I have just come back from a maker of gearbox housings who loads machine tools by hand. They need a six-axis industrial robot arm, and two of our other customers want the same. Plan for 400 a year, at a works cost under €12,000 without the cabinet.

**The work**
- It carries 16 kg, gripper included, with the centre of gravity up to 50 mm ahead of the tool flange and 50 mm to its side. An emergency stop can triple that weight.
- Reach is 1,600 mm from the foot's axis to the wrist centre. The nearest picks are 600 mm out, straight down, with the flange 400 mm above the foot.
- Stations stand all round, so it must turn ±180° about the foot.
- The hand goes half a metre through a 250 mm square machine window.
- Speeds are at least 130°/s at the foot, 90 at the shoulder, 150 at the elbow and 280 at the wrist. It works two shifts and repeats within ±0.1 mm.

**What it meets**
- The pedestals take four M16 on a 274 mm square. Their hoist limits the arm to 190 kg.
- Grippers fit ISO 9409-1-50-4-M6.
- Our cabinet stays as it is: 200 V servo outputs and 24 V. Its cables must unplug at the foot.

**Conditions**
- Coolant mist and hosing down: IP65.
- The arm must not drop when the power fails. If the control fails, the foot, shoulder and elbow must still stop at the end of travel, loaded and at full speed.
- Taught points must survive a month without power, and a motor change.

We are a mid-sized machine builder with milling, turning, gear cutting, sheet metal, welding, painting and assembly. Within reach are iron and light-metal foundries, die casters, forges, moulders, extruders, grinders, heat treaters and the usual catalogue houses.

---

**What the shoulder has to hold**

I start with the load at full stretch. The links are 160 mm out to the shoulder, 680 to the elbow, then 130 up and 750 forward to the wrist centre: 160 + 680 + √(130² + 750²) = 1,601 mm. The flange is 100 mm further on. The payload's 157 N then acts 1.59 m from the shoulder, which is 250 N·m. With the arm's own weight I estimate about 685 N·m at the shoulder and 233 at the elbow, to be confirmed when the castings are weighed. At the wrist the load's centre is √(150² + 50²) = 158 mm from the J5 axis, so it asks 25 N·m of J4 and of J5, and 157 × 0.05 = 8 of J6. An emergency stop triples all of these.

The repeatability decides the gearing. Three arc-minutes of backlash in a planetary gearbox would move the wrist 1.4 mm at this reach. I take cycloidal reducers for J1 to J4 and strain-wave units for J5 and J6, all bought with their own output bearings.

- J2: a 2 kW motor through 161:1. The motor gives 9.55 × 161 × 0.75 = 1,150 N·m, so the reducer's 1,000 is the limit. Peak is 2,500 against 2,055 needed.
- J3: 1 kW through 141:1, 340 N·m rated and 1,020 peak, against 233 and 699.
- J4, J5 and J6: one 400 W motor type, giving 80, 44 and 21 N·m rated and 240, 96 and 44 peak. Three times the load asks 75, 75 and 24.
- J1 lifts nothing. The loaded arm at 145°/s holds an estimated 344 J, which is 107 kg·m² at the axis, and the 1,225 N·m peak accelerates that at 11 rad/s².

A parallel linkage could bring the J3 motor down to the shoulder. It would save 4.1 kg × 9.81 × 0.68 m = 27 N·m, which J2 doesn't need, and its bars would limit the elbow's fold. The nearest pick asks J3 for +64°, and I allow −170° to +80°. The lower arm stands on one side only, because a second cheek would have to pass outside the J3 motor, whose tail is 228 mm from the mid-plane.

**Two drives through a 250 mm window**

A J5 motor on its own axis would end 62 + 195 = 257 mm from the centre, and half the window is 125. Motors inside the forearm could pass, but their cables would have to cross J4, which turns ±360°. So the three wrist motors sit behind the elbow, where they also balance the forearm a little, and only shafts go forward.

Two shafts run one inside the other through the hollow J4 reducer: a 28 mm tube for J5 and a 15 mm shaft for J6 in its 17 mm bore. Mitre gears turn each drive into a cheek of the fork, and a toothed belt brings it to the J5 axis, 124 mm ahead. A gear train there would need more ground gears and oil-tight cheeks; the belt runs dry. Its 28:18 step-up keeps the tube shaft at 2,740 rpm while the J5 reducer's input runs at 4,270. J6 goes on through another mitre pair in the wrist body.

The J5 and J6 motor faces are staggered by 14 mm, so that their 12 mm wide wheels lie one behind the other. The J5 pinion has 39 teeth for a reason: its tip radius of 30.75 plus the J6 wheel's 47.25 is 78.0, inside the 78.75 centre distance, so the motor draws straight out past that wheel. A 44-tooth pinion like J6's would foul it.

**A full turn that still has an end**

A fixed stop between two pads takes up 24 mm of striker, 14 of tooth and 64 of pads. At 133 mm radius that is 44°, which leaves ±158°. I let the tooth slide instead: a dog in a T-slot in the base moves 22 mm each way before it meets a pad, so J1 passes ±180° by about a degree.

The pads are aluminium honeycomb, taken at 25 MPa. J1's gives 32 × 30 mm × 25 = 24 kN over 21 mm, or 504 J against an estimated 435 with the motor's rotor and the wheel. J2's absorbs 426 J against 339, and J3's 176 against 129. A pad that has been hit is replaced.

The J1 motor stands 99 mm off the axis and drives through a 28:104 pair, which leaves the middle free for a 44 mm cable bore. The cabinet's cables plug into three connectors at the back of the base. From these, six cables coil under the deck and rise through it. The J2 and J3 reducers have no bore for cables, so the two trunks loop outside at both joints and run inside the lower arm between them. The cable is rated for 180° of twist a metre; the worst length takes 180° in 1.1 m, or 164° a metre. No cable goes beyond J4.

**Castings, and what they ask**

The base and turntable are ductile iron, since weight below the shoulder costs J2 no torque. The motors weigh 34 kg and the reducers 39, which leaves 117 of the 190 kg for the rest, so every link beyond the shoulder, up to the steel tool flange, is A356 aluminium. The cost aim settles the process: milled from solid, the lower arm would start as 838 × 180 × 132 mm of plate, or 54 kg, to leave a hollow link with 7 mm walls. At 400 a year I sand-cast the links, all but the wrist body with cores. That asks for draft, 3 mm of stock on machined faces, and openings for the core prints, which later hold reducers, motors, bearings or covers.

Flat covers and brackets are laser-cut, so they need no press tools. Shafts and bearing housings are turned. The spur gears are hobbed in 16MnCr5 and case-hardened, and a gear works grinds their flanks.

The joints hold by friction. Twelve M10 at 45 kN on the J2 output give 12 × 45 × 0.15 × 56 mm = 4,500 N·m against the 2,500 peak. Hardened washers spread the heads on the aluminium. A pilot centres each output, and a diamond pin clocks all but J5's.

**Building and servicing it**

The turntable, with its reducer and cable sleeve, goes onto the base and is screwed from below. The J1 motor, the J2 drive and the lower arm follow. The elbow, forearm and wrist are built on the bench, with shims setting the mitre gears, and go on as one unit. Then the harness is drawn in and the base is closed.

Every motor is outside, on four screws; J2's and J3's have one more in the shaft's end, reached through a plugged port in the lower arm. A 5 mm gauge pin finds the zero of J1 to J5, and a 5 mm blade that of J6. Two lithium cells keep the encoders' turn counts; they are changed one at a time through a hatch.

**Check against the brief**

- Payload and emergency load: the drives meet both on the rated and peak torques above, with the arm's weight still an estimate. The castings' stresses have yet to be worked out. The J1 reducer is the tight place, and not shown to hold: its tilting load is an estimated 1,620 N·m with the load at the flange and 1,650 with it 50 mm ahead, of 1,764 allowed, and only if the controller holds J2 to 8 rad/s² at full reach. That leaves 6% on estimated weights, so the sum must be redone once the castings are weighed, and J2 held to less if it fails. In an emergency stop it may bear 3,528.
- Reach: met, 1,601 mm. Nearest pick: met, with J3 at +64° of 80°.
- Full turn: met, ±180°.
- Window: met. The fork's worst corner is √(100² + 57²) = 115 mm from the J4 axis, so it passes at any J4 angle, with 9 mm to spare when centred. Nothing wider follows until the elbow housing, 769 mm behind the flange, and half a metre is asked.
- Speeds: the gearing gives 145, 105, 170, 320, 320 and 450°/s, above the 130, 90, 150 and 280 asked. The motors then run above their rated speed (J2's at 2,820 rpm against 2,000), so their heating and the reducers' life in two-shift duty are to be worked out from the customer's cycle, then tested.
- Repeatability: to be tested.
- Mass: met on the estimate, about 170 kg of the hoist's 190; the first arm is to be weighed.
- Pedestal, tool flange and plugs at the foot: met, with four 18 mm holes on the 274 mm square, four M6 on a 50 mm circle and three connectors. The 200 V and 24 V fit the supply, but whether the cabinet can give J1 and J2 12 A each, 36 at peak, and read these encoders has to be asked.
- IP65: to be tested. Lip seals, O-rings, gaskets, cable glands and sealant close the openings; the wiper lips round the moving trunks are the doubtful ones, and need a second lip if they leak.
- Power failure: each motor has a spring-applied brake. J2's must hold 685 / 161 = 4.3 N·m; to be tested.
- Stops after a control failure: missed. The pads are enough on paper only once the cabinet has cut the drives. Even held to the reducer's peak, a motor still pushing would add 1,225 N·m × 0.16 rad = 196 J at J1, where the pad has 69 left, and J2's 2,500 N·m would overcome its pad's 2,010 outright. Before release, J1, J2 and J3 therefore still need overtravel switches, wired straight into the cabinet's stop circuit (its free terminals are to be checked), that cut the drives before a pad is reached. J1 crosses its spare degree in 7 ms, sooner than a contactor opens, so its dog needs more travel; J2 and J3 can give up a few degrees of range. How much depends on the cabinet's time from an open switch to dead drives, which has to be measured. Each 10 ms costs J1 1.45°, or 3.4 mm of dog travel each way, and the slot already ends about 10 mm from the base's side, so the casting has to grow with it. The switches' places also have to be worked out, and the leads of J2's and J3's down through the J1 sleeve. J1's must read the dog, since the turntable stands alike at both ends of its turn. The model doesn't have these changes yet: it lacks the switches, and J1's dog and the ranges of J2 and J3 are still as described above. The pads' crushing stress is a catalogue class, to be tested. J4 to J6 have only software limits.
- A month without power: met. At 0.3 mA it takes 0.22 Ah, a fraction of one AA cell's 2.4 Ah.
- Taught points after a motor change: to be tested with the gauge pins. At J1's, 124 mm off the axis, 0.01 mm of play is 0.13 mm at full reach, so the pins must be picked to fit their holes.
- Cost: not costed; quotes for the castings, motors and reducers have to be summed against the €12,000. Sand castings, laser-cut covers, one motor type for three axes, and the same belt and cross shaft used repeatedly all serve it.

Two more drawbacks stay open. The outside cable loops can be snagged, and need guards that aren't in the model yet. Turning J4 also turns both wrist shafts, and J5 turns J6's drive, so the controller must compensate; whether the present cabinet can is another question for the buyer.

design.py (build123d, millimetres) builds the pieces and their assembly, and ends with product, the parts list, where each made piece names the folder of its shop programs. Its other words: bodies: what moves as one, the first standing still; joins: how the copies of a body hold; joints: a tree, each at 0 in the pose drawn; stops: copies that meet at the end of a range; couples: gears, screws, belts and cables; followers: pushed along until they touch; cables: drawn only; order: each copy with the way it comes from, and how far; show: about six seconds of the product at work; stands: false if it is held, hung or bolted down; mounted: what a wall, door or bench holds; pushed: stays until it is moved on; yearly: how many are made in a year; spec: the ratings, loads, sizes and flows of such a product; drives: what moves each axis; tools: tool points with their payload. Part 1 of 5:

FILE: design.py
"""Six-axis industrial arm for 16 kg, reach 1,600 mm. The arm reaches toward -x; its lower arm lies on the +y side."""

import functools
import math
from collections import namedtuple

from build123d import *


# ---------------------------------------------------------------- axes
SHOULDER_OUT, SHOULDER_UP = 160, 412
LOWER_ARM, ELBOW_UP, FOREARM, WRIST = 680, 130, 750, 100
J2 = Vector(-SHOULDER_OUT, 0, SHOULDER_UP)
J3 = J2 + (0, 0, LOWER_ARM)
J4 = J3 + (0, 0, ELBOW_UP)
J5 = J4 - (FOREARM, 0, 0)
TOOL = J5 - (WRIST, 0, 0)

# ---------------------------------------------------------------- shop standards
STOCK = 3  # on the machined faces of castings
FIT = 0.04  # comes off a spigot or shaft that slides into an H7 bore
TIGHT = 0.01  # comes off a seat that holds a bearing's outer ring
LEAD = 0.5  # lead-in chamfer
PITCH = {3: 0.5, 4: 0.7, 5: 0.8, 6: 1, 8: 1.25, 10: 1.5, 16: 2}  # ISO 261 coarse
CLEAR = {3: 3.4, 4: 4.5, 5: 5.5, 6: 6.6, 8: 9, 10: 11}  # ISO 273 medium
HEAD = {3: (5.5, 2.5), 4: (7, 3), 5: (8.5, 4), 6: (10, 5), 8: (13, 6), 10: (16, 8), 16: (24, 14)}  # ISO 4762: head, hexagon
WASHER = {6: (6.4, 12, 1.6), 8: (8.4, 16, 1.6), 10: (10.5, 20, 2)}  # ISO 7089
ZERO_PIN = 5  # a gauge pin or blade of this size drops across each joint at its zero
KEY = {10: (3, 3, 1.8), 16: (5, 5, 3), 22: (6, 6, 3.5), 25: (5, 3, 1.9)}  # DIN 6885 keys by shaft, a low one in the hollow 25: width, height, depth in the shaft
PORT_PITCH, PORT_THREAD, PLUG_LONG, PLUG_SUNK = 1, 10, 8, 0.5  # a DIN 906 taper plug wedges tight in a port, whose thread ends inside the wall
LOW = (Align.CENTER, Align.CENTER, Align.MIN)
HIGH = (Align.CENTER, Align.CENTER, Align.MAX)

# Machined features. Each lies on a plane whose normal points out of the metal.
Bore = namedtuple("Bore", "face steps cored fits", defaults=(0, ()))  # steps: (diameter, depth), widest first; depth 0 faces it
Flat = namedtuple("Flat", "face w h corner over", defaults=(10, STOCK + 1))
Undercut = namedtuple("Undercut", "face w h high cutter")  # the foot of a T-slot
Spigot = namedtuple("Spigot", "face d high shoulder cored")  # face: of the shoulder
Holes = namedtuple("Holes", "faces d depth kind sink", defaults=("drill", None))  # kind: drill, ream, tap, tap through, port; sink: (diameter, depth)
Keyseat = namedtuple("Keyseat", "shaft z length")


def top(x=0, y=0, z=0):
    return Plane((x, y, z), (1, 0, 0), (0, 0, 1))


def under(x=0, y=0, z=0):
    return Plane((x, y, z), (1, 0, 0), (0, 0, -1))


def near(x=0, y=0, z=0):
    return Plane((x, y, z), (1, 0, 0), (0, -1, 0))


def far(x=0, y=0, z=0):
    return Plane((x, y, z), (1, 0, 0), (0, 1, 0))


def front(x=0, y=0, z=0):
    return Plane((x, y, z), (0, 1, 0), (-1, 0, 0))


def rear(x=0, y=0, z=0):
    return Plane((x, y, z), (0, 1, 0), (1, 0, 0))


def polar(r, angle):
    return r * math.cos(math.radians(angle)), r * math.sin(math.radians(angle))


def spots(face, points):
    return [Plane(face.from_local_coords(p), face.x_dir, face.z_dir) for p in points]


def ring(face, d, count):
    """A screw circle: count holes evenly spaced from half a pitch, or one at each angle of a list."""
    angles = count if isinstance(count, list) else [(k + 0.5) * 360 / count for k in range(count)]
    return spots(face, [polar(d / 2, a) for a in angles])


def corners(face, w, h):
    return spots(face, [(i * w / 2, j * h / 2) for i in (-1, 1) for j in (-1, 1)])


def flipped(face):
    return Plane(face.origin, face.x_dir, -face.z_dir)


def spun(face, angle):
    return Plane(face.origin, face.x_dir.rotate(Axis((0, 0, 0), face.z_dir), angle), face.z_dir)


def radial(r, angle, z):
    return Plane((*polar(r, angle), z), (0, 0, 1), (*polar(1, angle), 0))


def tangent(face, r, angle):
    """A plane on a circle of the face, with its y outward."""
    return spun(spots(face, [polar(r, angle)])[0], angle - 90)


def thread_pitch(holes):
    return PORT_PITCH if holes.kind == "port" else PITCH[holes.d] if holes.kind.startswith("tap") else 0


def thread_depth(holes):
    return PORT_THREAD if holes.kind == "port" else holes.depth


def drill_depth(holes):
    return holes.depth + 3 * PITCH[holes.d] if holes.kind == "tap" else holes.depth


def machine(*features):
    """Cuts flats, spigots, bores and holes out of the part that is being built."""
    for f in features:
        if isinstance(f, Flat):
            with BuildSketch(f.face) as area:
                RectangleRounded(f.w, f.h, f.corner)
            extrude(area.sketch, f.over, mode=Mode.SUBTRACT)
        elif isinstance(f, Undercut):
            with BuildSketch(f.face) as area:
                RectangleRounded(f.w, f.h, f.cutter / 2)
            extrude(area.sketch, f.high, mode=Mode.SUBTRACT)
        elif isinstance(f, Spigot):
            over, out = f.high + STOCK + 1, f.shoulder / 2 + STOCK
            add(turned([(0, over), (out, over), (out, 0), (f.d / 2, 0), (f.d / 2, f.high - LEAD), (f.d / 2 - LEAD, f.high), (0, f.high)]).moved(f.face.location), mode=Mode.SUBTRACT)
        elif isinstance(f, Bore):
            line, mouth = [(0, STOCK + 2)], 0
            for d, depth in f.steps:
                line.append((d / 2 + LEAD * (d in f.fits), line[-1][1]))
                if d in f.fits:
                    line += [(d / 2 + LEAD, -mouth), (d / 2, -mouth - LEAD)]
                line.append((d / 2, -depth))
                mouth = depth
            add(turned([*dict.fromkeys(line), (0, -mouth)]).moved(f.face.location), mode=Mode.SUBTRACT)
        else:
            line = [(0, STOCK), (f.sink[0] / 2, STOCK), (f.sink[0] / 2, -f.sink[1]), (f.d / 2, -f.sink[1])] if f.sink else [(0, STOCK), (f.d / 2, STOCK)]
            line.append((f.d / 2, -thread_depth(f)))
            if f.kind in ("tap", "port"):
                line += [((f.d - thread_pitch(f)) / 2, -deep) for deep in (thread_depth(f), drill_depth(f))]
            hole = turned([*line, (0, -drill_depth(f))])
            add([hole.moved(p.location) for p in f.faces], mode=Mode.SUBTRACT)


def turned(outline):
    """The solid that an outline of (radius, z) points sweeps about z."""
    with BuildPart() as p:
        with BuildSketch(Plane.XZ):
            with BuildLine():
                Polyline(*outline, close=True)
            make_face()
        revolve(axis=Axis.Z)
    return p.part.solid()


def stepped(steps, way=1, edge=LEAD):
    """(radius, z) points of steps (diameter, from, to), with their outer edges chamfered; way is -1 for a bore."""
    line = []
    for k, (d, a, b) in enumerate(steps):
        r, ends = d / 2, []
        for other in (k - 1, k + 1):
            rise = way * (d - steps[other][0]) / 2 if 0 <= other < len(steps) else 9
            ends.append(edge if rise > 1.5 * edge and d else 0)
        line += [(r - way * ends[0], a), (r, a + ends[0]), (r, b - ends[1]), (r - way * ends[1], b)]
    return list(dict.fromkeys(line))


def sleeve(outside, inside=None, edge=LEAD):
    """A round piece from its outer and inner steps (diameter, from, to), in rising z."""
    inside = inside or [(0, outside[0][1], outside[-1][2])]
    return turned(stepped(outside, 1, edge) + stepped(inside, -1, edge)[::-1])


def rod(face, d, length, mode=Mode.ADD):
    """Adds or cuts a cylinder that stands on a plane, or hangs under it if the length is negative."""
    with Locations(face):
        Cylinder(d / 2, abs(length), align=LOW if length > 0 else HIGH, mode=mode)


def arc_lug(face, inner, outer, start, end):
    """The sketch of a ring's sector."""
    with BuildSketch(face) as s:
        with BuildLine():
            inside, outside = CenterArc((0, 0), inner, start, end - start), CenterArc((0, 0), outer, start, end - start)
            Line(inside @ 0, outside @ 0)
            Line(inside @ 1, outside @ 1)
        make_face()
        fillet(s.vertices(), 3)
    return s.sketch


def cove(face, radius, back=2):
    """The sketch of a blend in the corner between a plane's x and y; it reaches back into the metal."""
    with BuildSketch(face) as s:
        with Locations((radius, radius)):
            Rectangle(radius + back, radius + back, align=Align.MAX)
            Circle(radius, mode=Mode.SUBTRACT)
    return s.sketch


def drum_blend(face, drum, radius, start, end, back=2):
    """Adds a blend between a drum and the wall that it stands on, from one angle of the wall's plane to another."""
    foot = tangent(face, drum / 2, start)
    revolve(cove(Plane(foot.origin, foot.y_dir, foot.x_dir), radius, back), Axis(face.origin, face.z_dir), end - start)


def drum_rib(face, drum, foot, tip, high, corner, blend):
    """The sketch of a rib that stands on a drum, along the face's y, with a blend at each side of its foot."""
    r = drum / 2 - 0.2
    with BuildSketch(face) as s:
        Circle(r)
        Polygon((-foot / 2, r - 12), (foot / 2, r - 12), (tip / 2, high), (-tip / 2, high), align=None)
        fillet(s.vertices().group_by(Axis.Y)[-1], corner)
        fillet(s.vertices().filter_by(lambda v: r / 2 < v.Y < r), blend)
        with Locations((0, r - 8)):
            Rectangle(drum, high, align=(Align.CENTER, Align.MIN), mode=Mode.INTERSECT)
    return s.sketch


# ---------------------------------------------------------------- servo motors: flange on z = 0, shaft toward +z
Motor = namedtuple("Motor", "frame flange body notch length cap spigot spigot_high circle screw shaft shoulder reach key end_screw rotor")
BIG = Motor(frame=130, flange=14, body=130, notch=23, length=212, cap=59, spigot=110, spigot_high=5, circle=145, screw=8, shaft=22, shoulder=12, reach=40, key=20, end_screw=6, rotor=70)
WRIST_MOTOR = Motor(frame=80, flange=8, body=68, notch=13, length=160, cap=35, spigot=70, spigot_high=3, circle=90, screw=5, shaft=16, shoulder=5, reach=35, key=22, end_screw=5, rotor=40)
ELBOW_MOTOR = WRIST_MOTOR._replace(body=76, notch=16, length=164, cap=46)
BIG_CAP, BIG_BOX, BIG_SOCKET = 104, (50, 24, 139), (28, 26, 243)  # octagon; terminal box: side, height, station; socket: diameter, height, station on the cap
ELBOW_BOX = 66  # reach of the connector box from the motor's axis
SMALL_SOCKETS, SMALL_SOCKET_HIGH = [(-12, 16), (12, 14)], 14  # power and encoder socket: offset, diameter
MOTOR_RIBS, MOTOR_DUCT, CAP_EDGE = (92, 44, 10), (120, 5), 3  # ribs: station, length, pitch; the raised side behind them: station, height
CORD = 2  # of every O-ring

# ---------------------------------------------------------------- reducers: mounting face of the case on z = 0, output toward +z
Dowel = namedtuple("Dowel", "d length circle angle")  # a diamond pin, pressed into a link: it clocks the link on its pilot
DOWEL_PRESS, DOWEL_PLAY, DOWEL_LAND, DOWEL_FLANK = 0.02, 0.02, 0.25, 30  # its shank is p6 and its head f7, both in H7; width of the lands, as a share of the diameter; angle of the flanks
Reducer = namedtuple("Reducer", "ratio pilot back flange thick circle screw screws bore output face out_circle out_screw out_screws dowel rings", defaults=(None, ()))  # rings: O-rings in the output's face
R1 = Reducer(32.54, pilot=182, back=6, flange=222, thick=12, circle=208, screw=8, screws=8, bore=160, output=160, face=62, out_circle=125, out_screw=10, out_screws=8,
             dowel=Dowel(10, 20, 125, 180), rings=(145, 106))
R2 = Reducer(161, pilot=160, back=44, flange=189, thick=18, circle=175, screw=8, screws=16, bore=140, output=140, face=26, out_circle=112, out_screw=10, out_screws=12,
             dowel=Dowel(10, 20, 112, 0), rings=(92,))
R3 = Reducer(141, pilot=130, back=20, flange=159, thick=12, circle=145, screw=6, screws=12, bore=112, output=112, face=26, out_circle=72, out_screw=8, out_screws=12,
             dowel=Dowel(8, 16, 96, 90), rings=(55,))
R4 = Reducer(27, pilot=112, back=42, flange=150, thick=14, circle=138, screw=6, screws=8, bore=96, output=126, face=45, out_circle=112, out_screw=6,
             out_screws=[60 * k + side * 6.5 for k in range(6) for side in (-1, 1)], dowel=Dowel(6, 14, 112, 90), rings=(82,))
R5 = Reducer(80, pilot=72, back=13, flange=93, thick=10, circle=82, screw=5, screws=8, bore=56, output=56, face=23, out_circle=45, out_screw=5, out_screws=[20, 65, 115, 245, 295, 340])
R6 = Reducer(50, pilot=63, back=23, flange=72, thick=10, circle=80, screw=5, screws=4, bore=48, output=52, face=22, out_circle=42, out_screw=4, out_screws=8, dowel=Dowel(4, 8, 42, 0))
J1_GREASE_AT, GREASE_WAY = (8, 47), 8  # where the grease leaves the J1 reducer's output


def dowel_hole(face, dowel, way=-1):
    """way is 1 in the piece that the dowel's angle is measured on, and -1 in the one that faces it."""
    return Holes(ring(face, dowel.circle, [way * dowel.angle]), dowel.d, dowel.length / 2 + 1, "ream")


# ---------------------------------------------------------------- gears
MODULE, BACKLASH = 1.5, 0.08
J1_TEETH, J4_TEETH, WRIST_TEETH = (28, 104), (22, 66), (44, 61)  # pinion, wheel
J5_TEETH = (39, sum(WRIST_TEETH) - 39)  # its pinion passes the J6 wheel's tips on the way in
J1_CENTRES, J4_CENTRES, WRIST_CENTRES = (MODULE * sum(z) / 2 for z in (J1_TEETH, J4_TEETH, WRIST_TEETH))

# ---------------------------------------------------------------- stops
# Each halts the loaded arm from full speed by crushing a pad of aluminium honeycomb behind a 2 mm steel face. A pad that has been hit is renewed.
# The honeycomb gives way at a steady 25 MPa over 70% of its length, and neither bulges nor springs back:
#   J1: 24 kN over 21 mm take 504 J, against 344 of the links, 71 of the rotor and 20 of the wheel.
#   J2: 19 kN (2,010 Nm) over 22.4 mm take 426 J, against 137 of the links, 66 of the rotor and 136 of the arm's fall.
#   J3: 11.4 kN (1,080 Nm) over 15.4 mm take 176 J, against 82 of the links, 12 of the rotor and 35 of the forearm's fall.
# J1 turns a little more than once round, so its stop is a dog in a T-slot: the striker pushes it along to either pad.
# The slot's lips run its whole length; the dog goes in at the +y end, which a steel bar then shuts.
STRIKER, STRIKER_AT = 16, (-129, 31)  # a cap screw's head under the turntable's nose
TRACK, TRACK_AT, TRACK_FOOT, TRACK_CORNER, TRACK_PLAY = (42, 178), (133, 4, 150), (55, 10), 5, 1  # foot: width, height
TRACK_END, TRACK_END_SCREWS, TRACK_END_SCREW, TRACK_DRAIN = (98, 40, 15), (37, 9), 8, 6  # the screws stand on a diagonal through the pad's middle
DOG_LONG, DOG_BODY, DOG_HIGH, DOG_TOOTH, DOG_THROAT = 70, 43, 58, 14, 32  # body: its height; throat: room for the pad under the tooth
J1_BUFFER, J2_BUFFER, J3_BUFFER = (32, 32, 30), (34, 20, 38), (24, 19, 24)  # length, width, height
DOG_OVER = DOG_TOOTH / 2 + STRIKER_AT[1] + TRACK_AT[1] - DOG_LONG / 2  # of the tooth past the body: less than a crushed pad
DOG_TRAVEL = (TRACK[1] - DOG_LONG) / 2 - J1_BUFFER[0]
Block = namedtuple("Block", "high mitre radius buffer")
J2_STOP, J3_STOP = Block(42, 0, 106, J2_BUFFER), Block(26, 30, 94.5, J3_BUFFER)
STOP_LONG, STOP_WIDE, STOP_PITCH, STOP_GRIP, STOP_SCREW, STOP_PIN, STOP_DEEP = 54, 20, 34, 17.5, 8, 12, 16  # the pin takes the shear, and the screws the tipping
STOP_PRESS = 0.03  # the pin is pressed into the steel block, whose hole takes an undersize reamer, and slides into the casting
J2_RANGE, J3_RANGE, OVERRUN = (-60, 140), (-170, 80), 2  # overrun: from a lug's end at the limit to its pad


def stop_screws(face):
    return spots(face, [(side * STOP_PITCH / 2, 0) for side in (-1, 1)])


def stop_seats(faces, long):
    return [*[Flat(face, long, STOP_WIDE + 4, 5, 8) for face in faces], Holes(sum(map(stop_screws, faces), []), STOP_SCREW, 14.5, "tap"), Holes(faces, STOP_PIN, STOP_DEEP + 1, "ream")]


def stop_holes(block):
    return [Holes(stop_screws(top(z=block.high)), CLEAR[STOP_SCREW], block.high + 1, sink=(14, block.high - STOP_GRIP)), Holes([under()], STOP_PIN - STOP_PRESS, STOP_DEEP + 1, "ream")]


def stop_blank(block):
    flare = STOP_WIDE / 2 * math.tan(math.radians(block.mitre))
    with BuildPart() as p:
        with BuildSketch():
            Polygon(*[(i * (STOP_LONG / 2 + j * flare), j * STOP_WIDE / 2) for i, j in ((-1, -1), (1, -1), (1, 1), (-1, 1))], align=None)
        extrude(amount=block.high)
    return p.part


def make_stop_block(block):
    with BuildPart() as p:
        add(stop_blank(block))
        machine(*stop_holes(block))
    return p.part


def buffer_place(block, end):
    """A pad's place on the +x or -x end of its block."""
    return Pos(end * STOP_LONG / 2, 0, block.high - block.buffer[2]) * Rot(0, 0, -end * block.mitre) * Pos(end * block.buffer[0] / 2, 0, 0)


def make_buffer(size):
    """A crash pad, drawn without its cells"""
    with BuildPart() as p:
        Box(*size, align=LOW)
    return p.part


DOG_BAR = (TRACK_FOOT[0] - TRACK_PLAY, DOG_LONG + DOG_OVER, DOG_HIGH)
DOG_CUTS = {
    "top": [Flat(top(0, DOG_TOOTH - DOG_OVER, DOG_BODY), 90, DOG_LONG, 10, DOG_HIGH - DOG_BODY),
            *[Flat(top(side * ((TRACK[0] - TRACK_PLAY) / 2 + 10.5), -DOG_OVER / 2, TRACK_FOOT[1] - TRACK_PLAY / 2), 21, DOG_BAR[1] + 24, 10, DOG_HIGH - TRACK_FOOT[1] + 1) for side in (-1, 1)]],
    "under": [Flat(under(0, -DOG_LONG / 2 - 10.5, DOG_THROAT), 80, 21, 10, DOG_THROAT)],
}


def dog_blank():
    with BuildPart() as p:
        with Locations((0, -DOG_OVER / 2)):
            Box(*DOG_BAR, align=LOW)
    return p.part


def make_stop_dog():
    with BuildPart() as p:
        add(dog_blank())
        machine(*sum(DOG_CUTS.values(), []))
    return p.part


def track_end_screws(face):
    return spots(face, [(side * TRACK_END_SCREWS[0], -side * TRACK_END_SCREWS[1]) for side in (-1, 1)])


TRACK_END_HOLES = [Holes(track_end_screws(top(z=TRACK_END[2])), CLEAR[TRACK_END_SCREW], TRACK_END[2] + 1),
                   Holes([top((TRACK_FOOT[0] - TRACK_DRAIN) / 2, (J1_BUFFER[2] - TRACK_DRAIN) / 2, TRACK_END[2])], TRACK_DRAIN, TRACK_END[2] + 1)]


def make_track_end():
    """Shuts the T-slot, carries its +y pad, and drains it."""
    with BuildPart() as p:
        Box(*TRACK_END, align=LOW)
        machine(*TRACK_END_HOLES)
    return p.part


# ---------------------------------------------------------------- base, about the foot's centre
FOOT, FOOT_THICK, FOOT_CORNER = 316, 16, 28
PAD, PAD_THICK, PAD_GAP, PAD_ROUND = 321, 20, 158, 152
ANCHOR_SQUARE, ANCHOR_HOLE, JACK_HOLES, JACK_HOLE, DOWEL_SQUARE = 274, 18, (145, 110), 9, 232
CONE_FOOT, CONE_TOP, BASE_HIGH, BASE_WALL = 286, 236, 195, 8
NOTCH_BACK, NOTCH_WIDE, NOTCH_FLOOR = 103, 62, 122
BOX_END, BOX_WIDE, BOX_HIGH = 182, 194, 190
DECK_UNDER, DECK_TOP, WELL = 141, 164, 190
FLOOR_HOLE, FLOOR_PLATE, FLOOR_SUNK, FLOOR_RING, FLOOR_CIRCLE = 236, 274, 6, 22, 256
WINDOW, WINDOW_UP, PLATE, PLATE_THICK = (150, 150), 97, (184, 184), 4
FOAM, REBATE, FLOOR_REBATE, WINDOW_REBATE = 2, 1.4, 248, (164, 164)  # the gaskets lie in rebates inside the screws, so the plates land on metal
PLATE_CORNER, WINDOW_CORNER, REBATE_CORNER = 8, 12, 10
WINDOW_DEEP, WIRE_RAMP = 16, (15, 5)  # the ramp leads the wires of the sockets' top contacts under the deck: length, height
SLEEVE, SLEEVE_BORE, SLEEVE_SEAL, SLEEVE_FOOT = 50, 44, (48, 62, 7), 132  # the cable sleeve turns with the turntable
BASE_CLAMP, BASE_CLAMP_AT, BASE_CLAMP_PITCH, BASE_CLAMP_GRIP = (64, 16, 56), (-6, 74), 54, 42
BOND_BOSS, BOND_SUNK, BASE_BOND_AT = (18, 4), 2, (91, -19)  # an earth lug's boss, faced and left bare: diameter, height
WELL_DRAINS, J1_ZERO_AT = (60, 110), (95, 79)
J1_FACE = 222  # the J1 reducer's mounting face
J1_OUTPUT = J1_FACE - R1.face

PLATE_FACE = rear(BOX_END, 0, WINDOW_UP)
PLATE_SCREWS = [(i * (PLATE[0] / 2 - 6), j * 44) for i in (-1, 1) for j in (-1, 1)] + [(i * 44, j * (PLATE[1] / 2 - 6)) for i in (-1, 1) for j in (-1, 1)]
BOX_INSIDE = BOX_WIDE - 2 * BASE_WALL - 4
EARTH_FACE = near(150, -BOX_WIDE / 2 + 1, 48)  # the outside terminal, for the cell's bonding strap
BASE_BOND = spun(under(*BASE_BOND_AT, DECK_UNDER - BOND_BOSS[1]), 90)
BASE_CLAMP_FACE = spun(under(*BASE_CLAMP_AT, DECK_UNDER), -90)
BASE_CLAMP_HOLES = [(side * BASE_CLAMP_PITCH / 2, 0) for side in (-1, 1)]
TRACK_FACE = top(*TRACK_AT)
TRACK_MOUTH, TRACK_RUN_OUT = far(TRACK_AT[0], TRACK_AT[1] + TRACK[1] / 2, TRACK_AT[2] + J1_BUFFER[2] / 2), 32  # run-out: of the cutters, past the mouth
TRACK_CUT_FACE, TRACK_CUT_LONG = spots(TRACK_FACE, [(0, TRACK_RUN_OUT / 2)])[0], TRACK[1] + TRACK_RUN_OUT


def cone_radius(z):
    return CONE_TOP / 2 + (CONE_FOOT / 2 + 1 - CONE_TOP / 2) * (BASE_HIGH - z) / (BASE_HIGH - FOOT_THICK + 1)


def bond_hole(face):
    return Holes([face], 6, 12, "tap", (BOND_BOSS[0] + 2, BOND_SUNK))


J1_OUTLET = far(J1_GREASE_AT[0], cone_radius(DECK_UNDER + 10), DECK_UNDER + 10)
BASE_CUTS = {
    "tooling": [Holes(ring(under(z=DECK_UNDER), R1.out_circle, 4), 8, DECK_TOP - DECK_UNDER + 1)],  # hold the casting while its foot is milled
    "foot": [Flat(under(), PAD + 100, PAD + 70, 31.5, STOCK + 4),
             Bore(under(), [(FLOOR_PLATE + 1, FLOOR_SUNK), (FLOOR_REBATE, FLOOR_SUNK + REBATE)], FLOOR_HOLE),
             Holes(ring(under(z=FLOOR_SUNK), FLOOR_CIRCLE, 6), 5, 10, "tap"),
             Holes(ring(under(z=DECK_UNDER), R1.out_circle, R1.out_screws), CLEAR[R1.out_screw], J1_OUTPUT - DECK_UNDER + 1, sink=(18, 2)),
             Holes(corners(under(), ANCHOR_SQUARE, ANCHOR_SQUARE), ANCHOR_HOLE, PAD_THICK + 1),  # M16 anchors
             Holes(corners(under(), 2 * JACK_HOLES[0], 2 * JACK_HOLES[1]) + corners(under(), 2 * JACK_HOLES[1], 2 * JACK_HOLES[0]), JACK_HOLE, PAD_THICK + 1),
             Holes(corners(under(), DOWEL_SQUARE, DOWEL_SQUARE)[1:3], 8, PAD_THICK + 2, "ream"),
             bond_hole(BASE_BOND)],
    "top": [Bore(top(z=DECK_TOP), [(R1.output, DECK_TOP - J1_OUTPUT), (SLEEVE_SEAL[1], DECK_TOP - J1_OUTPUT + SLEEVE_SEAL[2]), (SLEEVE, DECK_TOP - DECK_UNDER + 1)], SLEEVE_BORE, (R1.output, SLEEVE_SEAL[1])),
            dowel_hole(top(z=J1_OUTPUT), R1.dowel),
            Holes([top(*J1_GREASE_AT, J1_OUTPUT)], GREASE_WAY, J1_OUTPUT - J1_OUTLET.origin.Z + 4),
            Holes([top(*J1_ZERO_AT, BOX_HIGH)], ZERO_PIN, 10, "ream")],
    "track": [Flat(TRACK_CUT_FACE, TRACK[0], TRACK_CUT_LONG, TRACK_CORNER, BASE_HIGH - TRACK_AT[2] + 1),
              Undercut(TRACK_CUT_FACE, TRACK_FOOT[0], TRACK_CUT_LONG, TRACK_FOOT[1], 25)],
    "mouth": [Flat(TRACK_MOUTH, TRACK_END[0] + 20, TRACK_END[1] + 8, 10, 9), Holes(track_end_screws(TRACK_MOUTH), TRACK_END_SCREW, 12.5, "tap")],
    "back": [Flat(rear(BOX_END, 0, WINDOW_UP), BOX_WIDE + 60, BOX_HIGH + 60, 31.5, STOCK + 4),
             Holes(spots(PLATE_FACE, PLATE_SCREWS), 5, 10, "tap"),
             Flat(PLATE_FACE.offset(-REBATE), *WINDOW_REBATE, REBATE_CORNER, REBATE + 0.5)],
    "side": [Holes([EARTH_FACE], 6, 12, "tap through", (16, 1))],
    "jig": [Holes([J1_OUTLET], 8, J1_OUTLET.origin.Y - J1_GREASE_AT[1], "port"),
            Holes([radial(cone_radius(DECK_TOP + 4), a, DECK_TOP + 4) for a in WELL_DRAINS], 8, cone_radius(DECK_TOP + 4) - WELL / 2 + 3),
            Holes(spots(BASE_CLAMP_FACE, BASE_CLAMP_HOLES), 4, 10, "tap")],
}


def notch_sketch(grow):
    with BuildSketch(top(z=NOTCH_FLOOR - grow)) as s:
        half, back = NOTCH_WIDE / 2 + grow, -NOTCH_BACK + grow
        Polygon((-half, -CONE_FOOT / 2), (half, -CONE_FOOT / 2), (half, back - 22), (half - 18, back), (18 - half, back), (-half, back - 22), align=None)
    return s.sketch


@functools.cache
def base_outside():
    """The casting before it is cored."""
    with BuildPart() as p:
        with Locations((0, 0, FOOT_THICK - 1)):
            Cone(CONE_FOOT / 2 + 1, CONE_TOP / 2, BASE_HIGH - FOOT_THICK + 1, rotation=(0, 0, 180), align=LOW)
        with BuildSketch(top(z=-STOCK)) as box:
            with Locations(((BOX_END + 5 + 40) / 2, 0)):
                Rectangle(BOX_END + 5 - 40, BOX_WIDE + 2)
        block = extrude(box.sketch, BOX_HIGH + STOCK, taper=1, mode=Mode.PRIVATE)
        add(block.fillet(12, block.edges().group_by(Axis.Z)[-1].filter_by(Axis.X)))
        with BuildSketch(top(z=-STOCK)):
            RectangleRounded(FOOT, FOOT, FOOT_CORNER)
        extrude(amount=FOOT_THICK + STOCK, taper=2)
        fillet([e for e in p.edges().filter_by(GeomType.CIRCLE) if abs(e.center().Z - FOOT_THICK) < 0.1 and e.radius > CONE_TOP / 2], 4)
        with BuildSketch(top(z=-STOCK)):
            RectangleRounded(PAD, PAD, FOOT_CORNER + 3)
            Rectangle(PAD_GAP, 2 * PAD, mode=Mode.SUBTRACT)
            Rectangle(2 * PAD, PAD_GAP, mode=Mode.SUBTRACT)
            Circle(PAD_ROUND, mode=Mode.SUBTRACT)
        extrude(amount=PAD_THICK + STOCK, taper=2)
        extrude(notch_sketch(0), BASE_HIGH, taper=-1, mode=Mode.SUBTRACT)
        with Locations((0, 0, DECK_TOP)):
            Cone(WELL / 2 - 1, WELL / 2, BASE_HIGH - DECK_TOP, align=LOW, mode=Mode.SUBTRACT)
        with BuildSketch(TRACK_CUT_FACE.offset(STOCK)):
            RectangleRounded(TRACK[0] - 2 * STOCK - 1, TRACK_CUT_LONG - 2 * STOCK - 1, TRACK_CORNER)
        extrude(amount=BASE_HIGH - TRACK_AT[2], taper=-1.2, mode=Mode.SUBTRACT)
    return p.part


@functools.cache
def base_core():
    """The room for the harness, with its prints in the floor, the deck and the window"""
    slope = (CONE_FOOT - CONE_TOP) / 2 / (BASE_HIGH - FOOT_THICK)
    with BuildPart() as p:
        add(turned([(0, -30), (FLOOR_HOLE / 2, -30), (FLOOR_HOLE / 2, FLOOR_RING), (CONE_FOOT / 2 - BASE_WALL - 1, FLOOR_RING + 8),
                    (CONE_TOP / 2 - BASE_WALL + slope * (BASE_HIGH - DECK_UNDER + 8), DECK_UNDER - 8), (CONE_TOP / 2 - BASE_WALL - 2, DECK_UNDER),
                    (SLEEVE_BORE / 2, DECK_UNDER), (SLEEVE_BORE / 2, DECK_TOP + 20), (0, DECK_TOP + 20)]))
        with BuildSketch(rear(BOX_END - WINDOW_DEEP, 0, (DECK_UNDER + BASE_WALL + 4) / 2)):
            RectangleRounded(BOX_INSIDE, DECK_UNDER - BASE_WALL - 4, 8)
        room = extrude(amount=-110, mode=Mode.PRIVATE)
        add(room - Cylinder(CONE_FOOT / 2, FLOOR_RING + 8, align=LOW, mode=Mode.PRIVATE))
        with BuildSketch(PLATE_FACE.offset(-WINDOW_DEEP)):
            RectangleRounded(*WINDOW, WINDOW_CORNER)
        extrude(amount=51)
        with BuildSketch(near(BOX_END - WINDOW_DEEP, 0, DECK_UNDER)):
            Polygon((-WIRE_RAMP[0], 0), (0, 0), (0, WIRE_RAMP[1]), align=None)
        extrude(amount=WINDOW[0] / 2, both=True)
        rod(BASE_BOND, BOND_BOSS[0], -BOND_BOSS[1] - 1, Mode.SUBTRACT)
        extrude(notch_sketch(BASE_WALL), BASE_HIGH, mode=Mode.SUBTRACT)
    return p.part


def make_base():
    with BuildPart() as p:
        add(base_outside())
        add(base_core(), mode=Mode.SUBTRACT)
        machine(*sum(BASE_CUTS.values(), []))
    return p.part


# ---------------------------------------------------------------- turntable, about the J1 axis at the floor
SKIRT, SKIRT_UNDER, TABLE_TOP = 234, 210, 280
J1_MOTOR_AT, J1_PAD_TOP = polar(J1_CENTRES, -20), 282
DRUM, DRUM_NEAR, J2_MOTOR_FACE, J2_FACE = 200, -19, -28, 58
WEB_NEAR, WEB_FAR = 33, J2_FACE - 0.5
WEB = [(-145, SKIRT_UNDER + 1), (-145, 256), (-186, 322), (-160, 412), (-112, 499), (-60, 482), (98, 386), (98, 270), (-80, 270), (-80, SKIRT_UNDER + 1)]
TABLE_NOSE, TABLE_NOSE_NEAR = [*WEB[:2], (-112, 270), (-112, SKIRT_UNDER + 1)], 17
WEB_HOLE, WEB_HOLE_AT, HARNESS_HOLE, HARNESS_HOLE_AT = 50, (-6, 406), 44, (4, 345)
NECK = [(-106, 274), (-125, 335), (-70, 395), (-42, 274)]
EYE, EYE_HOLE, EYE_UP, EYE_THICK, EYE_FOOT = 42, 26, 108, 12, 68
MARK_UP, MARK_WIDE, BLEND = 122, 14, 5
WEB_RIM, WEB_RIM_PLAN, NOSE_BLEND = 9, [(-125, WEB_NEAR + 4), (-125, 12), (-95, 12), (30, WEB_NEAR + 4)], 20  # the web's top edge widens toward the drum
BAR, BAR_AT = 22, polar(106, 254)
GEAR_ROOM, GEAR_ROOM_TOP, J1_PINION_ROOM, J1_PINION_FLOOR = 172, 266, 56, 229
J1_SCREW_BOSS = (20, 4)  # under the motor screw that stands over the gear room: diameter, height
SLEEVE_SEAT, SLEEVE_COLLAR, ZERO_EAR = GEAR_ROOM_TOP + 1, 54, (22, 20)  # ear: diameter, height
J2_LUG, J2_ZERO_RADIUS = (96.5, 112, 68, 136), 105  # lug: inner and outer radius, from, to

J1_MOTOR = top(*J1_MOTOR_AT, J1_PAD_TOP)
J2_MOTOR = near(J2.X, J2_MOTOR_FACE, J2.Z)
J2_SEAT = far(J2.X, J2_FACE, J2.Z)
J2_STOPS = [spots(tangent(J2_SEAT.offset(-2.5), J2_STOP.radius, -(end + limit + way * OVERRUN)), [(way * (J2_BUFFER[0] + STOP_LONG / 2), 0)])[0]
            for end, limit, way in ((J2_LUG[3], J2_RANGE[1], 1), (J2_LUG[2], J2_RANGE[0], -1))]
J1_PLUGS, J2_PLUGS = [top(-10, side * 69, TABLE_TOP) for side in (-1, 1)], ring(near(J2.X, DRUM_NEAR, J2.Z), 148, [0, 270])  # grease goes in here, and out beyond the reducer

TURNTABLE_CUTS = {
    "under": [Bore(under(z=SKIRT_UNDER), [(SKIRT + 4, 0), (R1.flange + 1, J1_FACE - SKIRT_UNDER), (R1.pilot, J1_FACE - SKIRT_UNDER + R1.back + 1)], GEAR_ROOM, (R1.pilot,)),
              Bore(under(z=GEAR_ROOM_TOP), [(SLEEVE_COLLAR + 4, SLEEVE_SEAT - GEAR_ROOM_TOP), (SLEEVE, TABLE_TOP - GEAR_ROOM_TOP + 1)], SLEEVE - 4, (SLEEVE,)),
              Holes(ring(under(z=J1_FACE), R1.circle, [k * 360 / R1.screws for k in range(R1.screws)]), R1.screw, 16, "tap"),
              Holes([flipped(plug.offset(GEAR_ROOM_TOP - TABLE_TOP)) for plug in J1_PLUGS], 10 - PORT_PITCH, TABLE_TOP - GEAR_ROOM_TOP + 1),
              Holes([under(*STRIKER_AT, SKIRT_UNDER + 1)], STRIKER, 30, "tap", (25, 1)),
              Holes([under(*J1_ZERO_AT, SKIRT_UNDER + 1)], ZERO_PIN, ZERO_EAR[1] + 2, "ream")],
    "top": [Flat(spots(J1_MOTOR, [(0, -15)])[0], BIG.frame + 63, BIG.frame + 32, 31.5),
            Bore(J1_MOTOR, [(BIG.spigot, BIG.spigot_high + 1)], J1_PINION_ROOM, (BIG.spigot,)),
            Holes(ring(J1_MOTOR, BIG.circle, 4), BIG.screw, 11.5, "tap")],
    "arm side": [Bore(J2_SEAT, [(DRUM + 4, 0), (R2.pilot, R2.back + 2)], R2.pilot - 2 * STOCK, (R2.pilot,)),
                 Holes(ring(J2_SEAT, R2.circle, R2.screws), R2.screw, 16, "tap"),
                 Holes([far(J2.X, WEB_FAR, J2.Z + J2_ZERO_RADIUS)], ZERO_PIN, EYE_THICK + 2, "ream"),
                 *stop_seats(J2_STOPS, STOP_LONG + 8)],
    "motor side": [Flat(J2_MOTOR, BIG.frame + 10, BIG.frame + 10),
                   Bore(J2_MOTOR, [(BIG.spigot, BIG.spigot_high + 1)], 60, (BIG.spigot,)),
                   Holes(ring(J2_MOTOR, BIG.circle, 4), BIG.screw, 14, "tap"),
                   Holes(J2_PLUGS, 10, 22, "port")],
    "jig": [Holes(J1_PLUGS, 10, TABLE_TOP - GEAR_ROOM_TOP + 1, "port")],
}


def zero_tab(face, drum, high):
    """The sketch of the tab on a drum that the gauge pin passes through."""
    return drum_rib(face, 2 * drum, 2.4 * MARK_WIDE, 0.8 * MARK_WIDE, high, 5, BLEND)


@functools.cache
def turntable_outside():
    axis, arm_side = near(J2.X, 0, J2.Z), WEB_FAR
    with BuildPart() as p:
        rod(top(z=SKIRT_UNDER - STOCK), SKIRT, TABLE_TOP - SKIRT_UNDER + STOCK)
        fillet(p.edges().sort_by(Axis.Z)[-1], 5)
        with BuildSketch(top(*J1_MOTOR_AT, SKIRT_UNDER + 1)):
            RectangleRounded(BIG.frame, BIG.frame, 5)
        extrude(amount=J1_PAD_TOP + STOCK - SKIRT_UNDER - 1)
        with BuildSketch(near(y=arm_side)) as web:
            Polygon(*WEB[::-1], align=None)
            fillet(web.vertices().filter_by(lambda v: v.X > 0 and v.Y > 300), 12)
            fillet(web.vertices().filter_by(lambda v: v.X < -130 and v.Y < 220), 3)
            fillet(web.vertices().sort_by(Axis.Y)[-2], 150)
            for at, d in ((WEB_HOLE_AT, WEB_HOLE), (HARNESS_HOLE_AT, HARNESS_HOLE)):
                with Locations(at):
                    Circle(d / 2, mode=Mode.SUBTRACT)
        plate = extrude(amount=arm_side - WEB_NEAR, mode=Mode.PRIVATE)
        add(plate.fillet(4, [e for e in plate.edges().group_by(Axis.Y)[0] if e.center().Z > 330 and e.center().X > -100]))
        with BuildPart():  # the web's rim
            with BuildSketch(near(y=WEB_NEAR + 5)) as rim:
                Polygon(*WEB[::-1], align=None)
                fillet(rim.vertices().sort_by(Axis.Y)[-2], 150)
                Polygon(*[(x, z - WEB_RIM) for x, z in WEB[::-1]], align=None, mode=Mode.SUBTRACT)
            extrude(amount=WEB_NEAR)
            with BuildSketch(top(z=WEB[6][1])):
                Polygon(*WEB_RIM_PLAN, align=None)
            extrude(amount=DRUM, mode=Mode.INTERSECT)
        with BuildSketch(top(z=SKIRT_UNDER + 1)) as root:  # blend of the nose and the skirt
            Circle(SKIRT / 2 - 0.2)
            with Locations((0, TABLE_NOSE_NEAR + 0.2)):
                Rectangle(-TABLE_NOSE[0][0] - 3, WEB_FAR - TABLE_NOSE_NEAR - 10, align=(Align.MAX, Align.MIN))
            fillet(root.vertices().filter_by(lambda v: v.X > -SKIRT / 2).sort_by(Axis.X)[0], NOSE_BLEND)
        extrude(amount=TABLE_NOSE[1][1] - SKIRT_UNDER - 1)
        with BuildSketch(near(y=WEB_NEAR)) as nose:
            Polygon(*TABLE_NOSE[::-1], align=None)
            fillet(nose.vertices().group_by(Axis.X)[0], 3)
        extrude(amount=WEB_NEAR - TABLE_NOSE_NEAR)
        rod(top(*J1_ZERO_AT, SKIRT_UNDER + 1), *ZERO_EAR)
        with BuildSketch(near(y=WEB_NEAR + 2)):
            Polygon(*NECK[::-1], align=None)
        extrude(amount=WEB_NEAR + 2 - DRUM_NEAR - 6)
        with Locations(axis.offset(-J2_FACE - STOCK)):
            drum = Cylinder(DRUM / 2, J2_FACE + STOCK - DRUM_NEAR, align=LOW, mode=Mode.PRIVATE)
        add(drum.fillet(5, drum.edges().group_by(Axis.Y)[0]))
        with BuildSketch(axis.offset(-DRUM_NEAR)):
            RectangleRounded(BIG.frame + 4, BIG.frame + 4, 8)
        extrude(amount=DRUM_NEAR - J2_MOTOR_FACE + STOCK)
        with BuildSketch(axis.offset(-DRUM_NEAR - 5)):  # lifting eye
            add(drum_rib(Plane.XY, DRUM, EYE_FOOT, 0.7 * EYE, EYE_UP + EYE / 2, 0.45 * EYE, 2 * BLEND))
            with Locations((0, EYE_UP)):
                Circle(EYE_HOLE / 2, mode=Mode.SUBTRACT)
        extrude(amount=-EYE_THICK)
        drum_blend(axis.offset(-WEB_NEAR), DRUM, 2 * BLEND, -35, 40)
        extrude(zero_tab(axis.offset(-arm_side), DRUM / 2, MARK_UP), EYE_THICK)
        with BuildSketch(axis.offset(-arm_side)):  # guard bar under the drum
            with Locations(BAR_AT):
                RectangleRounded(BAR, BAR, 5)
        extrude(amount=arm_side - DRUM_NEAR - 2)
    return p.part


@functools.cache
def turntable_cores():
    """The J1 gear case and the J2 reducer's room, each with its prints"""
    with BuildPart() as gears:
        add(sleeve([(R1.flange - 2 * STOCK, SKIRT_UNDER - 25, J1_FACE - STOCK), (GEAR_ROOM, J1_FACE - STOCK, GEAR_ROOM_TOP), (SLEEVE - 4, GEAR_ROOM_TOP, TABLE_TOP + 20)], edge=2))
        rod(top(*J1_MOTOR_AT, J1_PINION_FLOOR), J1_PINION_ROOM, J1_PAD_TOP + 25 - J1_PINION_FLOOR)
        rod(ring(top(*J1_MOTOR_AT, GEAR_ROOM_TOP), BIG.circle, [135])[0], J1_SCREW_BOSS[0], -J1_SCREW_BOSS[1], Mode.SUBTRACT)
    with BuildPart() as reducer:
        with Locations(far(J2.X, 0, J2.Z)):
            add(sleeve([(60, J2_MOTOR_FACE - 25, J2_MOTOR_FACE + 14), (120, J2_MOTOR_FACE + 14, J2_MOTOR_FACE + 24), (R2.pilot - 2 * STOCK, J2_MOTOR_FACE + 24, J2_FACE + 25)], edge=4))
    return gears.part, reducer.part


def make_turntable():
    with BuildPart() as p:
        add(turntable_outside())
        add(turntable_cores(), mode=Mode.SUBTRACT)
        machine(*sum(TURNTABLE_CUTS.values(), []))
    return p.part


# ---------------------------------------------------------------- lower arm, about the J2 axis
ARM_ROWS = [(0, -90, 90), (94, -89, 80), (180, -89, 56), (260, -88, 40), (340, -85, 33), (410, -80, 33), (480, -75, 37), (550, -70, 45), (620, -68, 61), (LOWER_ARM, -68, 68)]  # height, front, back
ARM_INNER, ARM_PARTING, ARM_OUTER, ARM_OUTER_TOP, ARM_TAPER = 104, 150, 194, 178, (440, 610)
ARM_EDGE, ARM_OUTER_EDGE, ARM_WALL, ARM_DRAFT = 20, 10, 7, 1
J2_HUB, J3_HUB, HUB_SUNK, HUB_FLOOR = 158, 130, 4, 114
J2_DISH, J3_DISH, DISH_FLOOR = 88, 54, 101
J3_FACE = 70
J2_OUTPUT, J3_OUTPUT = J2_FACE + R2.face, J3_FACE + R3.face
J3_LUG, J2_LUG_END, J3_LUG_END = (87, 103, 222, 268), 62, 78
J3_ZERO_RADIUS, J3_ZERO_ANGLE, J2_LUG_HOLES, J3_LUG_HOLES = 95, 258, [75, 105, 120], [232, 245]  # the lugs' threads take extra stops that narrow a range
J3_LUG_END_HOLES = (7, 19)  # in its front end, from its face
J2_COVER, J3_COVER, COVER_THICK = (136, 158, 147), (92, 114, 103), 2  # opening, cover, screw circle
GROMMET, GROMMET_PLAY, ARM_BOND_HIGH = (36, 44), 0.6, 8  # groove and flange of the split inserts that seal and guide the trunks
ARM_CLAMP, ARM_CLAMP_AT, ARM_CLAMP_PITCH = (44, 16, 40), (-14, 230), 28  # grips the trunks inside the arm, between the twist of J2 and that of J3

J2_COVER_FACE, J3_COVER_FACE = far(y=ARM_OUTER), far(0, ARM_OUTER_TOP, LOWER_ARM)
J2_LUG_FACE, J3_LUG_FACE = near(y=J2_LUG_END), near(0, J3_LUG_END, LOWER_ARM)
ARM_BOND = spun(far(0, HUB_FLOOR + ARM_BOND_HIGH, -28), 90)
ARM_CLAMP_FACE = near(ARM_CLAMP_AT[0], ARM_OUTER - ARM_WALL, ARM_CLAMP_AT[1])
ARM_CLAMP_SCREWS = [(side * ARM_CLAMP_PITCH / 2, 0) for side in (-1, 1)]
TOOLING_HOLES = ring(far(y=HUB_FLOOR), 56, 4) + ring(far(0, HUB_FLOOR, LOWER_ARM), 28, [0, 180])  # hold the casting on the mill
HUB_PORTS = [far(0, HUB_FLOOR, z) for z in (0, LOWER_ARM)]  # let the old grease out, and a key in to the motor shaft's end screw
LOWER_ARM_CUTS = {
    "jig": [Holes(TOOLING_HOLES + HUB_PORTS, 8, HUB_FLOOR - DISH_FLOOR + 1, "port"),
            Holes([top(0, ARM_INNER - 6, J2_LUG[1])], 6, 8, "tap"),
            Holes([Plane(face.origin, face.y_dir, face.x_dir) for face in (tangent(J3_LUG_FACE.offset(-deep), J3_ZERO_RADIUS, J3_LUG[2]) for deep in J3_LUG_END_HOLES)], 4, 6, "tap")],
    "hubs": [Bore(near(y=J2_OUTPUT - HUB_SUNK), [(J2_HUB + 6, 0), (R2.output, HUB_SUNK)], J2_DISH - 8, (R2.output,)),
             Bore(near(0, J3_OUTPUT - HUB_SUNK, LOWER_ARM), [(J3_HUB + 6, 0), (R3.output, HUB_SUNK)], J3_DISH - 8, (R3.output,)),
             dowel_hole(near(y=J2_OUTPUT), R2.dowel), dowel_hole(near(0, J3_OUTPUT, LOWER_ARM), R3.dowel),
             Holes(ring(J2_LUG_FACE, 2 * J2_ZERO_RADIUS, [90]) + ring(J3_LUG_FACE, 2 * J3_ZERO_RADIUS, [J3_ZERO_ANGLE]), ZERO_PIN, 10, "ream"),
             Holes(ring(J2_LUG_FACE, 2 * J2_ZERO_RADIUS, J2_LUG_HOLES) + ring(J3_LUG_FACE, 2 * J3_ZERO_RADIUS, J3_LUG_HOLES), 6, 12, "tap")],
    "covers": [Bore(J2_COVER_FACE, [(J2_COVER[1] + 4, 0)], J2_COVER[0]),
               Bore(J3_COVER_FACE, [(J3_COVER[1] + 4, 0)], J3_COVER[0]),
               Holes(ring(J2_COVER_FACE, J2_COVER[2], 6) + ring(J3_COVER_FACE, J3_COVER[2], 6), 4, 8, "tap"),
               Holes(ring(far(y=HUB_FLOOR), R2.out_circle, R2.out_screws), CLEAR[R2.out_screw], HUB_FLOOR - J2_OUTPUT + 1, sink=(21, 4)),
               Holes(ring(far(0, HUB_FLOOR, LOWER_ARM), R3.out_circle, R3.out_screws), CLEAR[R3.out_screw], HUB_FLOOR - J3_OUTPUT + 1, sink=(17, 2)),
               Holes(spots(flipped(ARM_CLAMP_FACE.offset(-ARM_WALL)), ARM_CLAMP_SCREWS), CLEAR[5], ARM_WALL + 1, sink=(11, 1.5)),
               bond_hole(ARM_BOND),
               Flat(far(0, ARM_PARTING - 2, ARM_ROWS[0][1] - 7), 90, 20.2, 10, 50)],  # where the casting's gate was
}

def arm_outline(y, inset):
    with BuildSketch(near(y=y)) as s:
        with BuildLine():
            ahead = Spline([(x + inset, z) for z, x, _ in ARM_ROWS], tangents=((0, 1), (0, 1)))
            behind = Spline([(x - inset, z) for z, _, x in ARM_ROWS], tangents=((0, 1), (0, 1)))
            ThreePointArc(ahead @ 0, (0, ARM_ROWS[0][1] + inset), behind @ 0)
            ThreePointArc(ahead @ 1, (0, LOWER_ARM + ARM_ROWS[-1][2] - inset), behind @ 1)
        make_face()
    return s.sketch


def arm_beam(wall):
    """The beam, drafted both ways from its parting; with a wall, the room inside it."""
    lean, skin = math.tan(math.radians(ARM_DRAFT)), wall + 5 * bool(wall)
    with BuildPart() as p:
        loft([arm_outline(y, wall + lean * abs(y - ARM_PARTING)) for y in (ARM_INNER + wall, ARM_PARTING, ARM_OUTER + 5)], ruled=True)
        with BuildSketch(rear()):
            with BuildLine():
                low, high = ARM_OUTER - wall, ARM_OUTER_TOP - wall
                bend = Spline((low, ARM_TAPER[0]), (high, ARM_TAPER[1]), tangents=((0, 1), (0, 1)))
                Polyline(bend @ 1, (high, LOWER_ARM + 100), (low + 30, LOWER_ARM + 100), (low + 30, -100), (low, -100), bend @ 0)
            make_face()
        extrude(amount=120, both=True, mode=Mode.SUBTRACT)
        fillet(p.edges().group_by(Axis.Y)[0], ARM_EDGE - wall)
        fillet([e for e in p.edges() if e.bounding_box().min.Y > ARM_PARTING + 5 and e.geom_type != GeomType.LINE or
                e.bounding_box().min.Y > ARM_PARTING + 5 and abs(e.tangent_at(0.5).X) < 0.9], ARM_OUTER_EDGE - wall / 2)
    return p.part


@functools.cache
def lower_arm_outside():
    with BuildPart() as p:
        add(arm_beam(0))
        for z, d, dish, output, row in ((0, J2_HUB, J2_DISH, J2_OUTPUT, ARM_ROWS[0]), (LOWER_ARM, J3_HUB, J3_DISH, J3_OUTPUT, ARM_ROWS[-1])):
            with Locations(far(z=z)):
                add(turned([(0, DISH_FLOOR), (dish / 2 - 4, DISH_FLOOR), (dish / 2, output - HUB_SUNK - STOCK), (d / 2 - 1, output - HUB_SUNK - STOCK), (d / 2, ARM_INNER - 8), (row[2] - 2, ARM_INNER - 2 + 6 * bool(z)),
                            (row[2] - 1.5, ARM_INNER + ARM_EDGE), (0, ARM_INNER + ARM_EDGE)]))
        for z, lug, end in ((0, J2_LUG, J2_LUG_END), (LOWER_ARM, J3_LUG, J3_LUG_END)):
            extrude(arc_lug(near(0, end, z), *lug), end - ARM_INNER + 4)
            extrude(arc_lug(near(0, ARM_INNER - 9, z), lug[0] - 32, *lug[1:]), -ARM_EDGE)
        drum_blend(near(y=ARM_INNER + 0.2), 2 * J2_LUG[1] - 0.4, BLEND, J2_LUG[2] + 2, J2_LUG[3] - 6, 8)
        for face, cover in ((J2_COVER_FACE, J2_COVER), (J3_COVER_FACE, J3_COVER)):
            with Locations(face.offset(-1)):
                Cone(cover[1] / 2, cover[1] / 2 - 0.5, STOCK + 1, align=LOW)
    return p.part


@functools.cache
def lower_arm_core():
    """The hollow that the harness runs in, printed through both covers' openings"""
    with BuildPart() as p:
        add(arm_beam(ARM_WALL))
        for face, cover, reducer in ((J2_COVER_FACE, J2_COVER, R2), (J3_COVER_FACE, J3_COVER, R3)):
            rod(face.offset(1), cover[1] + 30, -14, Mode.SUBTRACT)
            rod(far(0, HUB_FLOOR, face.origin.Z), reducer.output + 6, -10, Mode.SUBTRACT)
            rod(face.offset(28), cover[0], -50)
        rod(ARM_BOND, BOND_BOSS[0], -ARM_BOND_HIGH - 1, Mode.SUBTRACT)
    return p.part


def make_lower_arm():
    with BuildPart() as p:
        add(lower_arm_outside())
        add(lower_arm_core(), mode=Mode.SUBTRACT)
        machine(*sum(LOWER_ARM_CUTS.values(), []))
    return p.part


# ---------------------------------------------------------------- elbow housing, about the J4 axis above J3
BARREL, BARREL_FRONT, BARREL_BACK, J4_FACE = 164, -81, 0, -67
CASE_FRONT, CASE_WIDE, CASE_TOP, CASE_UNDER, CASE_EDGE = -21, 168, 108, 25, 9
J4_MOTOR_FACE, J5_MOTOR_FACE, J6_MOTOR_FACE, CAP_FACE = 60, 60, 74, 70
WRIST_MOTOR_AT = polar(WRIST_CENTRES, 57.5)
J3_DRUM, J3_DRUM_NEAR, J3_DRUM_FAR, J3_MOTOR_FACE, J3_TAIL = 168, 12, 83, -18, (100, 42)  # tail of the reducer: diameter, length
J3_NECK, J3_FLARE, J3_TAB = 142, 62, (63, 104)  # tab: its near face, its height
RIB_WIDE, RIB_UP, J4_ZERO_RADIUS = 24, 104, 91
BLOCK, BLOCK_AT = (46, 36, 66), (-30, -90, -22)
GUSSET, GUSSET_AT, GUSSET_THICK = [(-86, -54), (24, -174), (24, -54), (-60, -44), (-86, -44)], -53, 10
TOP_BOSS, TOP_BOSS_AT, TOP_BOSS_PITCH, SIDE_PAD, SIDE_PAD_AT = (60, 16), 20, 53, (44, 42), (34, 68)
DRAIN_BOSS, DRAIN_AT = 22, (-26, -ELBOW_UP - 62)
ELBOW_ROOM, ELBOW_ROOM_BACK, J4_PINION_ROOM, CAP, CAP_CIRCLE = 106, 44, 44, 40, 32
J3_STOP_FACE, END_FLOAT = 76, 0.6  # float: of the wrist shafts' rear ends, each way

J4_SEAT = front(J4_FACE)
J3_SEAT = far(0, J3_FACE, -ELBOW_UP)
J3_MOTOR = near(0, J3_MOTOR_FACE, -ELBOW_UP)
J4_MOTOR = rear(J4_MOTOR_FACE, 0, -J4_CENTRES)
J5_MOTOR = rear(J5_MOTOR_FACE, *WRIST_MOTOR_AT)
J6_MOTOR = rear(J6_MOTOR_FACE, -WRIST_MOTOR_AT[0], WRIST_MOTOR_AT[1])
J3_STOP_SEAT = tangent(far(0, J3_STOP_FACE, -ELBOW_UP), J3_STOP.radius, 180 - (J3_LUG[2] + J3_LUG[3] - sum(J3_RANGE)) / 2)  # midway between the lug's two limits
CLAMP_FACE = spun(far(-44, BARREL / 2 - 2), 45)  # holds the trunks where the lower arm never comes
SPLITTER_FACE, SPLITTER_PAD = spun(far(SIDE_PAD_AT[0], CASE_WIDE / 2 + 1, WRIST_MOTOR_AT[1]), 90), (SIDE_PAD[0], 60)
CLAMP_HOLES, SPLITTER_HOLES = [(-17, 0), (17, 0)], [(-24, 0), (24, 0)]  # the splitter's screws pass over and under the J5 motor's bore, with 5 of wall
CLAMP_SCREWS = spots(CLAMP_FACE, CLAMP_HOLES) + spots(SPLITTER_FACE, SPLITTER_HOLES)
FLANK_RIB = (24, 71)  # on the gear room's far side, for the level plug and the lead bracket: width, height from the axis
BRACKET_FACE, BRACKET_START, BRACKET_SCREWS = far(y=FLANK_RIB[1] - STOCK), 29, [(36, 0), (50, 0)]
ELBOW_PLUGS = [top(-2, 0, CASE_TOP + 2), far(16, FLANK_RIB[1])]  # the oil's filler and level plug; it drains by the filler with the arm turned over
J3_PLUGS = [near(DRAIN_AT[0], J3_DRUM_NEAR - 10, DRAIN_AT[1]), near(J3_TAIL[0] / 2 - 2, J3_DRUM_NEAR - 5, -ELBOW_UP)]
